**Background**

Plumbers who repair hot and cold water lines in houses often have to cut out a short damaged length of plastic pipe. The ends that remain are old, sometimes scratched and seldom dry, so cement is slow and risky. They need a straight compression pipe coupling that joins two plain pipe ends by hand.

**Goals**

- Bridge a cut of up to 40 mm. The pipe ends can be sprung aside but not drawn apart lengthways. One side has 150 mm of free straight pipe.
- Hold 10.3 bar at 23 °C, the pressure at which these lines are tested, and 3.1 bar at 82 °C, the hot temperature of the pipe standard.
- Seal with bare hands, which give 5 N m at most.
- Let the plumber cure a later weep by hand, without draining the line.
- Come apart again, so that worn seals can be changed.

**Constraints**

- Pipe: ASTM D2846, 1/2 inch copper tube size, 15.88 ± 0.08 mm outside and 12.4 mm bore. The coupling must not narrow the flow below that bore.
- The pipes are anchored on both sides of the repair. The anchors carry the end thrust.
- Room in use: 120 mm long and 45 mm across.
- Mass: 90 g at most, because thin plastic pipe carries it.
- Everything the water touches must suit drinking water.
- Volume: 100,000 couplings a year.
- The maker is a plumbing-fittings firm with brass forging and casting, rubber and plastics moulding, extrusion, stamping, turning, assembly and pressure testing. It buys stock, springs, standard seals and fasteners from outside. Its mould tools have slides, but no unscrewing or collapsing cores.

The designer's answer:

## What the water and the hand do

At 10.3 bar (1.03 MPa) the water pushes each pipe out with 1.03 × π/4 × 15.88² = 204 N. The anchors take that, so the coupling needs no teeth. It only has to seal, and to carry the load of its own seals.

The pipes cannot move lengthways. The coupling must therefore slide wholly onto one pipe and then back across the cut. That rules out anything fixed in the middle of the bore.

## Choosing the seal and the layout

| Choice | Option | Result |
|---|---|---|
| Seal | Metal ferrule | It seals by yielding onto the pipe, dents a 1.7 mm plastic wall and does not come off cleanly. Rejected. |
| | O-ring in a groove | It touches the pipe over a millimetre or two, so a short scratch can cross it. Its squeeze is fixed, so a weep cannot be tightened out. Rejected. |
| | Thick rubber sleeve, squeezed endways | It touches over 13 mm and can be tightened further. **Chosen.** |
| Middle | Centre stop | It sets the depth, but the body can no longer slide over the pipe. Rejected. |
| | Straight bore | **Chosen.** The plumber must mark the pipes to centre it. |
| Thread | Gland screwed into the body | With 17 mm of grip for bare fingers, half length: 20 half cut + 5 pipe margin + 15 seal + 10 thread + 17 grip = 67 mm, so 134 mm overall. Too long. |
| | Nut over the body | Thread, seal and grip share the same length: 102 mm overall. **Chosen.** |
| Rigid material | Brass | 43 cm³ × 8.5 g/cm³ = 365 g. A third of the thickness still gives 120 g. Rejected. |
| | Ordinary PVC | Good to about 60 °C. Rejected. |
| | Chlorinated PVC (CPVC) | Made for hot water lines. **Chosen.** |

The result is five pieces: one body, two nuts and two gaskets. Both ends are alike.

## A sleeve shut in on every side

Rubber keeps its volume. If the sleeve is shortened and cannot swell outward, it must press inward on the pipe.

- **Grip before tightening.** The gasket's bore is 15.5 mm, 0.30 to 0.46 mm under the pipe. It holds the coupling in place while the nuts are loose.
- **Backing.** Stretched over a 15.88 mm pipe, the 22 mm outside grows to √(22² − 15.5² + 15.88²) = 22.3 mm. The body's pocket is 22.3 mm at its floor, so the rubber just fills it.
- **Squeeze.** A 45° cone in the body and another in the nut take the gasket's bevels. Hand-tight, each presses in 0.6 mm, so the 15 mm gasket is 1.2 mm shorter.
- **Reserve.** A 1.5 mm gap then remains between the body's tip and a shoulder in the nut. That is half a turn for a later weep. The gap is kept short, with R0.4 lips, because the rubber has no backing there.

## Turning 5 N m into sealing pressure

The thread is trapezoidal, 30 mm outside with 3 mm pitch and one start. Its lead angle is atan(3 / (π × 28.5)) = 1.9°. At a friction of 0.2 the friction angle is about 11°, so the nut stays where it is left.

Torque is lost in the thread (a 3.5 mm effective arm) and on the rubber cone. I take rubber friction as 0.3 wet and 1.0 dry.

- Wet: 5000 / (3.5 + 0.3 × 10.1 / sin 45°) = about 640 N, or 3.4 MPa over the gasket's 191 mm² section.
- Dry: 5000 / (3.5 + 1.0 × 10.1 / sin 45°) = about 280 N, or 1.5 MPa.

Both exceed the water's 1.03 MPa at the nut. Friction along a dry sleeve leaves less at the inner seat.

Water adds at most about 200 N on the gasket's end, so I size the thread for 850 N. About 3.2 full turns engage, and the shear on the body's ridge is 850 / (3.2 × π × 27.7 × 1.6) = 1.9 MPa.

## Walls that follow the load

The barrel is 23.3 mm outside. Its bore is 17.4 mm in the middle and widens by draft, so the wall goes from 2.95 to 2.7 mm. The spigots are 27 mm at the thread root, to make room for the pocket.

The thinnest pressure wall is therefore round the pocket: 2.26 mm just behind the rounded tip. Water pressure alone gives 1.03 × 12.4 / 2.26 = 5.7 MPa there, against a design stress of 13.8 MPa for CPVC 4120 at 23 °C. At 82 °C and 3.1 bar it is 1.7 MPa against 3.4 MPa. The gasket's squeeze comes on top.

Between its end wall and its thread, the nut is thinnest at the relief: 2.1 mm, or 221 mm² of section. The mean pull is 850 / 221 = 3.8 MPa, against 13.8 MPa at 23 °C. At 82 °C and 3.1 bar it is 700 / 221 = 3.2 MPa against 3.4 MPa, with bending on top, so the wall there must grow; by how much is still to be worked out. The side that carries the thrust is one 3 mm radius, since a corner there would concentrate the bending.

## Ribs for two hands

The nut has twelve ribs, 39 mm across. Full torque needs 5000 / 19.5 = 256 N at the fingers. The other hand holds eight ribs on the barrel, 24 mm long and 1.7 mm high, and needs 5000 / 13.35 = 375 N. They lie between the nuts, where at least 45 mm of the body stays free.

## Moulding round two threads

| Piece | Count | Material | Process | What it asks of the shape |
|---|---|---|---|---|
| Body | 1 | PVC, chlorinated compound CPVC 4120 | Injection moulded: two halves for the outside, two side cores for bore and seats | Bore drafted 0.6° from the middle; slanting ribs turned to face the pull; no seam across a seat |
| Nut | 2 | The same | Injection moulded with a plain bore, then relief and thread turned | Outside drafted 0.6° toward the end wall; a relief for the tool to run into |
| Gasket | 2 | EPDM, 60 to 70 Shore A, drinking-water grade | Compression moulded in two plates | Flash line clear of bevels, lead-ins and bore |

At 100,000 bodies and 200,000 nuts a year, moulding is the natural choice. The body's outside thread comes from the two halves. Next to the seam the helix catches by about 0.03 mm on one flank, which the plastic must give as it leaves. The nut's inside thread would need an unscrewing core, which the shop lacks, so it is turned.

The body's gate is on one tip, which keeps its stub off the grip. The 0.1 mm scar cuts the reserve at that end to 1.4 mm.

No parts are bought in, only compounds.

## Assembly in the factory and at the pipe

1. Push a gasket into one mouth of the body.
2. Screw on a nut until its cone touches the gasket.
3. Turn the body round and repeat.

The plumber takes it apart, wets both gaskets with clean water, puts a nut and then a gasket on each pipe, slides the body onto the free one and back across the cut, and tightens both nuts.

## Check against the brief

| Target | Verdict |
|---|---|
| 120 × 45 mm | Met: 104 mm at first contact, 102 mm hand-tight, 99 mm at the last stop; 39 mm across |
| 90 g | Met as drawn: 43 cm³ at 1.4 to 1.55 g/cm³, plus 6 g of rubber, is 66 to 73 g. The steel sleeves, low-friction rings and thicker nut walls still to come must fit in the 17 g left |
| 40 mm cut | Met: 13 mm of pipe passes each gasket when centred |
| 150 mm of free pipe | Met: body 88 + gasket 15 + nut 27 = 130 mm |
| Flow bore 12.4 mm | Met in the body: 17.4 mm between the pipe ends. Not shown under the gaskets, where the pipe may creep inward |
| 10.3 bar at 23 °C | Walls met for water pressure, but not with a wet gasket at 5 N m; seal to be tested |
| 3.1 bar at 82 °C | Not met: the gasket's squeeze takes the spigot, the pipe and, with bending, the nut over their design stress. To be tested once that is cured, and only in CPVC. Pieces run in ordinary PVC must not carry this rating |
| Hand torque 5 N m | To be tested; a dry gasket may need all of it |
| Weep cured by hand | Not met once the gasket has dried, as 5 N m then adds no squeeze. 1.4 to 1.5 mm of travel is left; to be tested under pressure |
| Seals changeable | Met: the nuts unscrew fully and the gaskets pull out |
| Drinking water | Suitable grades specified; finished coupling to be tested |
| 100,000 a year | Processes suit it; not costed |

Weak spots, of which the first two must be cured, the third stays open and the last I accept:

- **Dry gasket.** At 5 N m its pressure on the body's seat may be no higher than the water's. The plumber must therefore wet both gaskets with clean water: the same 280 N then takes 280 × (3.5 + 0.3 × 10.1 / sin 45°) = 2.2 N m, which leaves torque for a weep while the rubber is wet. At a later weep the nut's end of the gasket has dried out, and all 5 N m gives only those 280 N again. The nut therefore needs a low-friction ring against the gasket, which isn't in the model yet; the cure must then still be tested.
- **Wet gasket.** A full 5 N m may put up to 3.4 × 12.4 / 2.26 = 19 MPa into the spigot's tip, over the design stress even at 23 °C. A limit of 2 N m in the instructions would still leave up to about 7 MPa, over the 3.4 MPa design stress at 82 °C, and a spigot that bursts there can scald. Before release each pocket needs a stainless steel sleeve let into its wall from inside, as thread and nut leave no room outside; the model that follows still lacks it. Its thickness has still to be worked out, and so has how it stays in the body when the gasket is pulled out, and how water is kept from leaking out behind it. The sleeve must keep the plastic within its design stress at that full torque, hot and cold, and body and nuts must pass a hot creep test so tightened. The pipe is squeezed too, by up to 3.4 × 7.94 / 1.74 = 15.5 MPa, which the sleeve doesn't relieve. The nut's shoulder must therefore stop the squeeze sooner; where, and with what reserve, is not yet settled.
- **Uneven body walls.** The ring behind each seat is 4.5 mm thick under the thread root, and the one far from the gate may hold voids. First samples should be cut open; if they show voids, the gate or the walls must change.
- **Nut thread.** Turning it adds an operation to 200,000 pieces.

design.py (build123d, millimetres) builds the pieces and their assembly, and ends with product, the parts list, where each made piece names the folder of its shop programs. Its other words: bodies: what moves as one, the first standing still; joints: a tree, each at 0 in the pose drawn; after: joints that move first; holds_by: the pair that keeps a setting, or hand, or load; stops: copies that meet at the end of a range; order: each copy with the way it comes from, and how far; show: about six seconds of the product at work; stands: false if it is held, hung or bolted down; comes_out: pulls right out; yearly: how many are made in a year; spec: the ratings, loads, sizes and flows of such a product; lead: screwed in along its way.

FILE: design.py
"""Compression coupling for 1/2 inch CTS water pipe: a body, two nuts and two gaskets."""
from math import cos, radians, tan

from build123d import *


# Mating pipe: ASTM D2846, 1/2 inch CTS, SDR 11, 15.88 outside
PIPE_BORE = 12.4
RATED_BAR = 10.3  # 150 psi at 23 C
RATED_CELSIUS = 82  # at 45 psi
HAND_TORQUE = 5  # N m on a nut

# Mouldings
COMPOUND = "CPVC 4120, ASTM D1784 cell class 23447, for drinking water"  # of body and nuts
PLASTIC = "PVC"
RUBBER = "rubber EPDM"  # a drinking-water compound of 60 to 70 Shore A
DRAFT = 0.6
CORNER_R = 0.4
GATE_SCAR = 0.1  # stands on the body's right tip

# Trapezoidal thread, right hand, one start
THREAD_D = 30
ROOT_D = 27
PITCH = 3
THREAD_AT = 25.5  # start of the ridge, from the middle of the body
TURNS = 5
FLANK = 15
CREST_W = 1
GROOVE_W = 1.2  # floor of the nut's groove
THREAD_PLAY = 0.5  # on the diameter
RUN_OUT_R = 6  # the ridge sinks into the spigot at both ends
RUN_OUT_ANGLE = 60

# Gasket
GASKET_BORE = 15.5  # grips the CTS pipe before the nut is tightened
GASKET_D = 22
GASKET_L = 15
BEVEL = 1.75  # 45 degrees at both ends
ENTRY_D = 16.7  # a lead-in at both ends of the bore takes the square-cut pipe
ENTRY_L = 1
POCKET_D = 22.3  # in the body: it backs the gasket, which just fills it when stretched over the pipe
NIP = 0.6  # with the nut hand-tight each cone presses this far into the gasket, which is drawn free
TAKE_UP = 1.5  # further travel up to the body's tip, in reserve for tolerance and set

# Body
BODY_L = 88
BARREL_D = 23.3
BARREL_L = 47
BORE_D = 17.4  # no centre stop, so it slides along the CTS pipe
SHOULDER_DRAFT = 3
TIP_CHAMFER = 0.5
GRIPS = 8
GRIP_L = 24
GRIP_W = 3.2
GRIP_H = 1.7
GRIP_R = 1.5
GRIP_DRAFT = 3

# Nut
NUT_D = 35
NUT_L = 27
NUT_EDGE_R = 3.5
BAND_D = 36
BAND_L = 17
RIBS = 12
OVER_RIBS = 39
RIB_R = 1.3
RIB_BLEND = 1
HOLE_D = 18.5  # clears the CTS pipe
END_WALL = 3.5
MOUTH_D = 32
MOUTH_L = 1.5
INSIDE_DRAFT = 4
LEAD_IN = 45  # degrees from the face
RELIEF_D = 30.7  # the thread is turned into a hidden relief, not moulded on an unscrewing core
RELIEF_AT = 15  # its floor begins under the ribbed band; a 45 degree side blunts the last turn
RELIEF_W = 3  # its floor
RELIEF_R = 3  # the side toward the end wall carries the gasket's thrust, so it has no corner
STOP_R = 0.7  # at the root of the stop shoulder

# Places and sizes that follow
NUT_AT = 24  # the nut's mouth, from the middle of the body
GASKET_AT = NUT_AT + NUT_L - END_WALL + NIP - GASKET_L / 2
STOP_DEPTH = BODY_L / 2 + TAKE_UP - NUT_AT  # the shoulder inside the nut, from its mouth
RELIEF_END = RELIEF_AT + RELIEF_W
TIP_R = ROOT_D / 2 - TIP_CHAMFER
MINOR_D = ROOT_D + THREAD_PLAY
MAJOR_D = THREAD_D + THREAD_PLAY
ENDS = [Rot(0, 0, 0), Rot(180, 0, 0)]  # the two ends of the body

ROLL = 42
LEFT_AHEAD = 6
AXIS_Z = (OVER_RIBS / 2 - RIB_R) * cos(radians(ROLL % (360 / RIBS))) + RIB_R


def slope(length, angle=DRAFT):
    return length * tan(radians(angle))


def screwed(angle):
    """A move along the thread."""
    return Pos(0, 0, PITCH * angle / 360) * Rot(0, 0, angle)


def thread_section(tip_d, tip_w):
    """The trapezoid in the XZ plane, with its foot a little under the root."""
    foot, tip = ROOT_D / 2 - 0.3, tip_d / 2
    half = tip_w / 2 + slope(tip - foot, FLANK)
    with BuildSketch(Plane.XZ) as section:
        Polygon((foot, -half), (tip, -tip_w / 2), (tip, tip_w / 2), (foot, half), align=None)
    return section.sketch.face()


def thread_turn(section):
    with BuildPart() as turn:
        with BuildLine():
            Helix(PITCH, PITCH, THREAD_D / 2)
        sweep(section, is_frenet=True)
    return turn.part


def grip_rib():
    """A round-topped rib along Z that faces +X; its origin is the centre of the crown."""
    height = 3 * GRIP_H
    grow = 2 * slope(height - GRIP_R, GRIP_DRAFT)
    with BuildPart() as rib:
        with BuildSketch(Plane.YZ.offset(GRIP_R - height)):
            SlotOverall(GRIP_L + grow, GRIP_W + grow, rotation=90)
        extrude(amount=height, taper=GRIP_DRAFT)
        fillet(rib.faces().sort_by(Axis.X)[-1].edges(), GRIP_R)
    return rib.part


def body_outside():
    """The body without its bore; its seam lies in the YZ plane."""
    ridge = thread_section(THREAD_D, CREST_W)
    turn, rib = thread_turn(ridge), grip_rib()
    run_out = revolve(ridge, Axis((THREAD_D / 2 - RUN_OUT_R, 0, 0), (0, 0, 1)), RUN_OUT_ANGLE)
    shoulder = BARREL_L / 2 + slope((ROOT_D - BARREL_D) / 2, SHOULDER_DRAFT)
    with BuildPart() as body:
        # barrel and spigots
        with BuildSketch(Plane.XZ) as profile:
            Polygon((0, 0), (BARREL_D / 2, 0), (BARREL_D / 2, BARREL_L / 2), (ROOT_D / 2, shoulder),
                    (ROOT_D / 2, BODY_L / 2), (0, BODY_L / 2), align=None)
            chamfer(profile.vertices().group_by(Axis.Y)[-1].sort_by(Axis.X)[-1], TIP_CHAMFER)
            fillet(profile.vertices().group_by(Axis.Y)[1], CORNER_R)
            mirror(about=Plane.XZ)
        revolve(axis=Axis.Z)
        # grip ribs; the four slanting ones face along the mould's pull
        for angle in range(0, 360, 360 // GRIPS):
            facing = angle if angle % 90 == 0 else 180 * round(angle / 180)
            add(Rot(0, 0, angle) * Pos(BARREL_D / 2 + GRIP_H - GRIP_R, 0, 0) * Rot(0, 0, facing - angle) * rib)
        # threads
        for end in ENDS:
            start = end * Pos(0, 0, THREAD_AT)
            add(start * Rot(180, 0, 0) * run_out)
            for k in range(TURNS):
                add(start * Pos(0, 0, k * PITCH) * turn)
            add(start * Pos(0, 0, TURNS * PITCH) * run_out)
    return body.part


def body_bore():
    """Bore, 45 degree seat, gasket pocket and rounded lip of one end."""
    seat = GASKET_AT - GASKET_L / 2 + NIP + BEVEL  # where the seat is as wide as the gasket
    throat = BORE_D / 2 + slope(seat)
    floor = (POCKET_D / 2, seat + (POCKET_D - GASKET_D) / 2)
    lip = (POCKET_D / 2 + slope(BODY_L / 2 - seat), BODY_L / 2)
    with BuildPart() as bore:
        with BuildSketch(Plane.XZ) as profile:
            Polygon((0, 0), (BORE_D / 2, 0), (throat, seat + throat - GASKET_D / 2), floor, lip,
                    (TIP_R, BODY_L / 2), (0, BODY_L / 2 + 1), align=None)
            fillet([profile.vertices().sort_by_distance(corner)[0] for corner in (floor, lip)], CORNER_R)
        revolve(axis=Axis.Z)
    return bore.part


def make_body():
    outside, bore = body_outside(), body_bore()
    with BuildPart() as body:
        add(outside)
        add([end * bore for end in ENDS], mode=Mode.SUBTRACT)
    return body.part


def nut_blank():
    """The nut as moulded, mouth on z = 0, with a plain bore where the thread goes."""
    wall = NUT_L - END_WALL
    cone = HOLE_D / 2 + wall - STOP_DEPTH  # where the cone runs out into the stop shoulder
    lead_in = MOUTH_L + slope((MOUTH_D - MINOR_D) / 2, LEAD_IN)
    rib = Rot(0, 0, 180) * Circle(RIB_R)
    with BuildPart() as nut:
        # ribbed band
        with BuildSketch() as band:
            Circle(BAND_D / 2)
            with PolarLocations(OVER_RIBS / 2 - RIB_R, RIBS):
                add(rib)
            fillet(band.vertices(), RIB_BLEND)
        extrude(amount=BAND_L, taper=DRAFT)
        # smooth cap
        with BuildSketch(Plane.XY.offset(BAND_L)):
            Circle(NUT_D / 2)
        extrude(amount=NUT_L - BAND_L, taper=DRAFT)
        fillet(nut.edges().sort_by(Axis.Z)[-1], NUT_EDGE_R)
        # mouth, bore, stop shoulder, 45 degree pressing cone and pipe hole
        with BuildSketch(Plane.XZ) as profile:
            Polygon((0, 0), (MOUTH_D / 2, 0), (MOUTH_D / 2 - slope(MOUTH_L, INSIDE_DRAFT), MOUTH_L),
                    (MINOR_D / 2 + slope(STOP_DEPTH - lead_in), lead_in), (MINOR_D / 2, STOP_DEPTH),
                    (cone, STOP_DEPTH), (HOLE_D / 2, wall), (HOLE_D / 2 + slope(END_WALL), NUT_L),
                    (0, NUT_L), align=None)
            for corner, radius in [((MOUTH_D / 2, MOUTH_L), CORNER_R), ((MINOR_D / 2, STOP_DEPTH), STOP_R),
                                   ((cone, STOP_DEPTH), CORNER_R)]:
                fillet(profile.vertices().sort_by_distance(corner)[0], radius)
        revolve(axis=Axis.Z, mode=Mode.SUBTRACT)
        fillet(nut.faces().sort_by(Axis.Z)[-1].inner_wires()[0].edges(), CORNER_R)
    return nut.part


def make_nut():
    blank, groove = nut_blank(), thread_turn(thread_section(MAJOR_D, GROOVE_W))
    side = RELIEF_AT - (RELIEF_D - ROOT_D) / 2
    with BuildPart() as nut:
        add(blank)
        # relief, and the thread from the mouth into it
        with BuildSketch(Plane.XZ) as relief:
            Polygon((0, side), (ROOT_D / 2, side), (RELIEF_D / 2, RELIEF_AT),
                    (RELIEF_D / 2, RELIEF_END + RELIEF_R), (0, RELIEF_END + RELIEF_R), align=None)
            fillet(relief.vertices().group_by(Axis.Y)[-1].sort_by(Axis.X)[-1], RELIEF_R)
        revolve(axis=Axis.Z, mode=Mode.SUBTRACT)
        for k in range(TURNS):
            add(Pos(0, 0, THREAD_AT - NUT_AT) * screwed(360 * k - 45) * groove, mode=Mode.SUBTRACT)
    return nut.part


def make_gasket():
    with BuildPart() as gasket:
        with BuildSketch(Plane.XZ):
            Polygon((GASKET_BORE / 2, 0), (GASKET_D / 2, 0), (GASKET_D / 2, GASKET_L / 2 - BEVEL),
                    (GASKET_D / 2 - BEVEL, GASKET_L / 2), (ENTRY_D / 2, GASKET_L / 2),
                    (GASKET_BORE / 2, GASKET_L / 2 - ENTRY_L), align=None)
            mirror(about=Plane.XZ)
        revolve(axis=Axis.Z)
    return gasket.part


if __name__ == "__main__":
    body, nut, gasket = make_body(), make_nut(), make_gasket()
    right, left = (Pos(0, 0, AXIS_Z) * Rot(0, 90, 0) * Rot(0, 0, ROLL) * end for end in ENDS)
    assembly = Compound(children=[
        right * body,  # Body-1
        left * Pos(0, 0, GASKET_AT) * gasket,  # Gasket-1
        right * Pos(0, 0, GASKET_AT) * gasket,  # Gasket-2
        left * Pos(0, 0, NUT_AT) * screwed(-LEFT_AHEAD) * nut,  # Nut-1
        right * Pos(0, 0, NUT_AT) * nut,  # Nut-2
    ])

LEFT_TIGHT = 360 * TAKE_UP / PITCH - LEFT_AHEAD
RIGHT_TIGHT = 360 * (TAKE_UP - GATE_SCAR) / PITCH
OFF = -360 * (BODY_L / 2 - NUT_AT) / PITCH  # the nut's mouth has left the body's tip
GASKET_OUT = BODY_L / 2 - GASKET_AT + GASKET_L / 2
CENTRE = [0, 0, AXIS_Z]
PORT = NUT_AT + NUT_L - END_WALL / 2

product = {
    "name": "Compression pipe coupling, 1/2 inch CTS",
    "yearly": 100000,
    "pieces": {
        "Body": {"folder": "body", "material": PLASTIC, "compound": COMPOUND, "finish": "#efdcbd plastic"},
        "Nut": {"folder": "nut", "material": PLASTIC, "compound": COMPOUND, "finish": "#efdcbd plastic"},
        "Gasket": {"folder": "gasket", "material": RUBBER, "finish": "#96704b rubber"},
    },
    "bodies": {"body": ["Body-1"], "left nut": ["Nut-1"], "right nut": ["Nut-2"],
               "left gasket": ["Gasket-1"], "right gasket": ["Gasket-2"]},
    "joints": [
        # the gasket loads the self-locking flanks, whose friction holds the nut; they are drawn mid-play
        {"name": "left nut", "type": "screw", "on": "body", "moves": "left nut", "at": CENTRE, "axis": [1, 0, 0],
         "pitch": PITCH, "range": [OFF, LEFT_TIGHT], "comes_out": True, "holds_by": ["Gasket-1", "Nut-1"]},
        {"name": "right nut", "type": "screw", "on": "body", "moves": "right nut", "at": CENTRE, "axis": [-1, 0, 0],
         "pitch": PITCH, "range": [OFF, RIGHT_TIGHT], "comes_out": True, "holds_by": ["Gasket-2", "Nut-2"]},
        # a gasket only lies in its pocket; under the nut it shortens and swells onto the pipe
        {"name": "left gasket", "type": "slide", "on": "body", "moves": "left gasket", "at": CENTRE, "axis": [-1, 0, 0],
         "range": [0, GASKET_OUT], "comes_out": True, "after": {"left nut": OFF}},
        {"name": "right gasket", "type": "slide", "on": "body", "moves": "right gasket", "at": CENTRE, "axis": [1, 0, 0],
         "range": [0, GASKET_OUT], "comes_out": True, "after": {"right nut": OFF}},
    ],
    "stops": [
        # with a pipe in place the rubber stops the hand first; the tips are the last stop
        {"joint": "left nut", "at": LEFT_TIGHT, "between": ["Nut-1", "Body-1"]},
        {"joint": "right nut", "at": RIGHT_TIGHT, "between": ["Nut-2", "Body-1"]},
        {"joint": "left gasket", "at": 0, "between": ["Gasket-1", "Body-1"]},
        {"joint": "right gasket", "at": 0, "between": ["Gasket-2", "Body-1"]},
    ],
    "order": [
        {"put": ["Body-1"]},
        {"put": ["Gasket-1"], "from": [-1, 0, 0], "travel": GASKET_L},
        {"put": ["Nut-1"], "from": [-1, 0, 0], "travel": NUT_L, "lead": PITCH, "at": CENTRE},
        {"put": ["Gasket-2"], "from": [1, 0, 0], "travel": GASKET_L},
        {"put": ["Nut-2"], "from": [1, 0, 0], "travel": NUT_L, "lead": PITCH, "at": CENTRE},
    ],
    "show": [
        {"move": {"left nut": OFF, "right nut": OFF}, "seconds": 2},
        {"move": {"left nut": 0}, "seconds": 1.4},
        {"move": {"left nut": LEFT_TIGHT}, "seconds": 0.7},
        {"move": {"right nut": 0}, "seconds": 1.4},
        {"move": {"right nut": RIGHT_TIGHT}, "seconds": 0.7},
    ],
    "stands": False,  # in use it hangs on two anchored pipes
    "spec": {
        "size": [2 * (NUT_AT + NUT_L), OVER_RIBS, OVER_RIBS],
        "celsius": [0, RATED_CELSIUS],
        "loads": [{"in": "Body-1", "bar": RATED_BAR},
                  {"joint": "left nut", "newton_metres": HAND_TORQUE},
                  {"joint": "right nut", "newton_metres": HAND_TORQUE}],
        # the water comes and goes inside the pipes, on whose outsides the gaskets seal
        "flows": [{"of": "water", "bar": RATED_BAR, "bore": PIPE_BORE,
                   "in": [-PORT, 0, AXIS_Z], "out": [PORT, 0, AXIS_Z]}],
    },
}
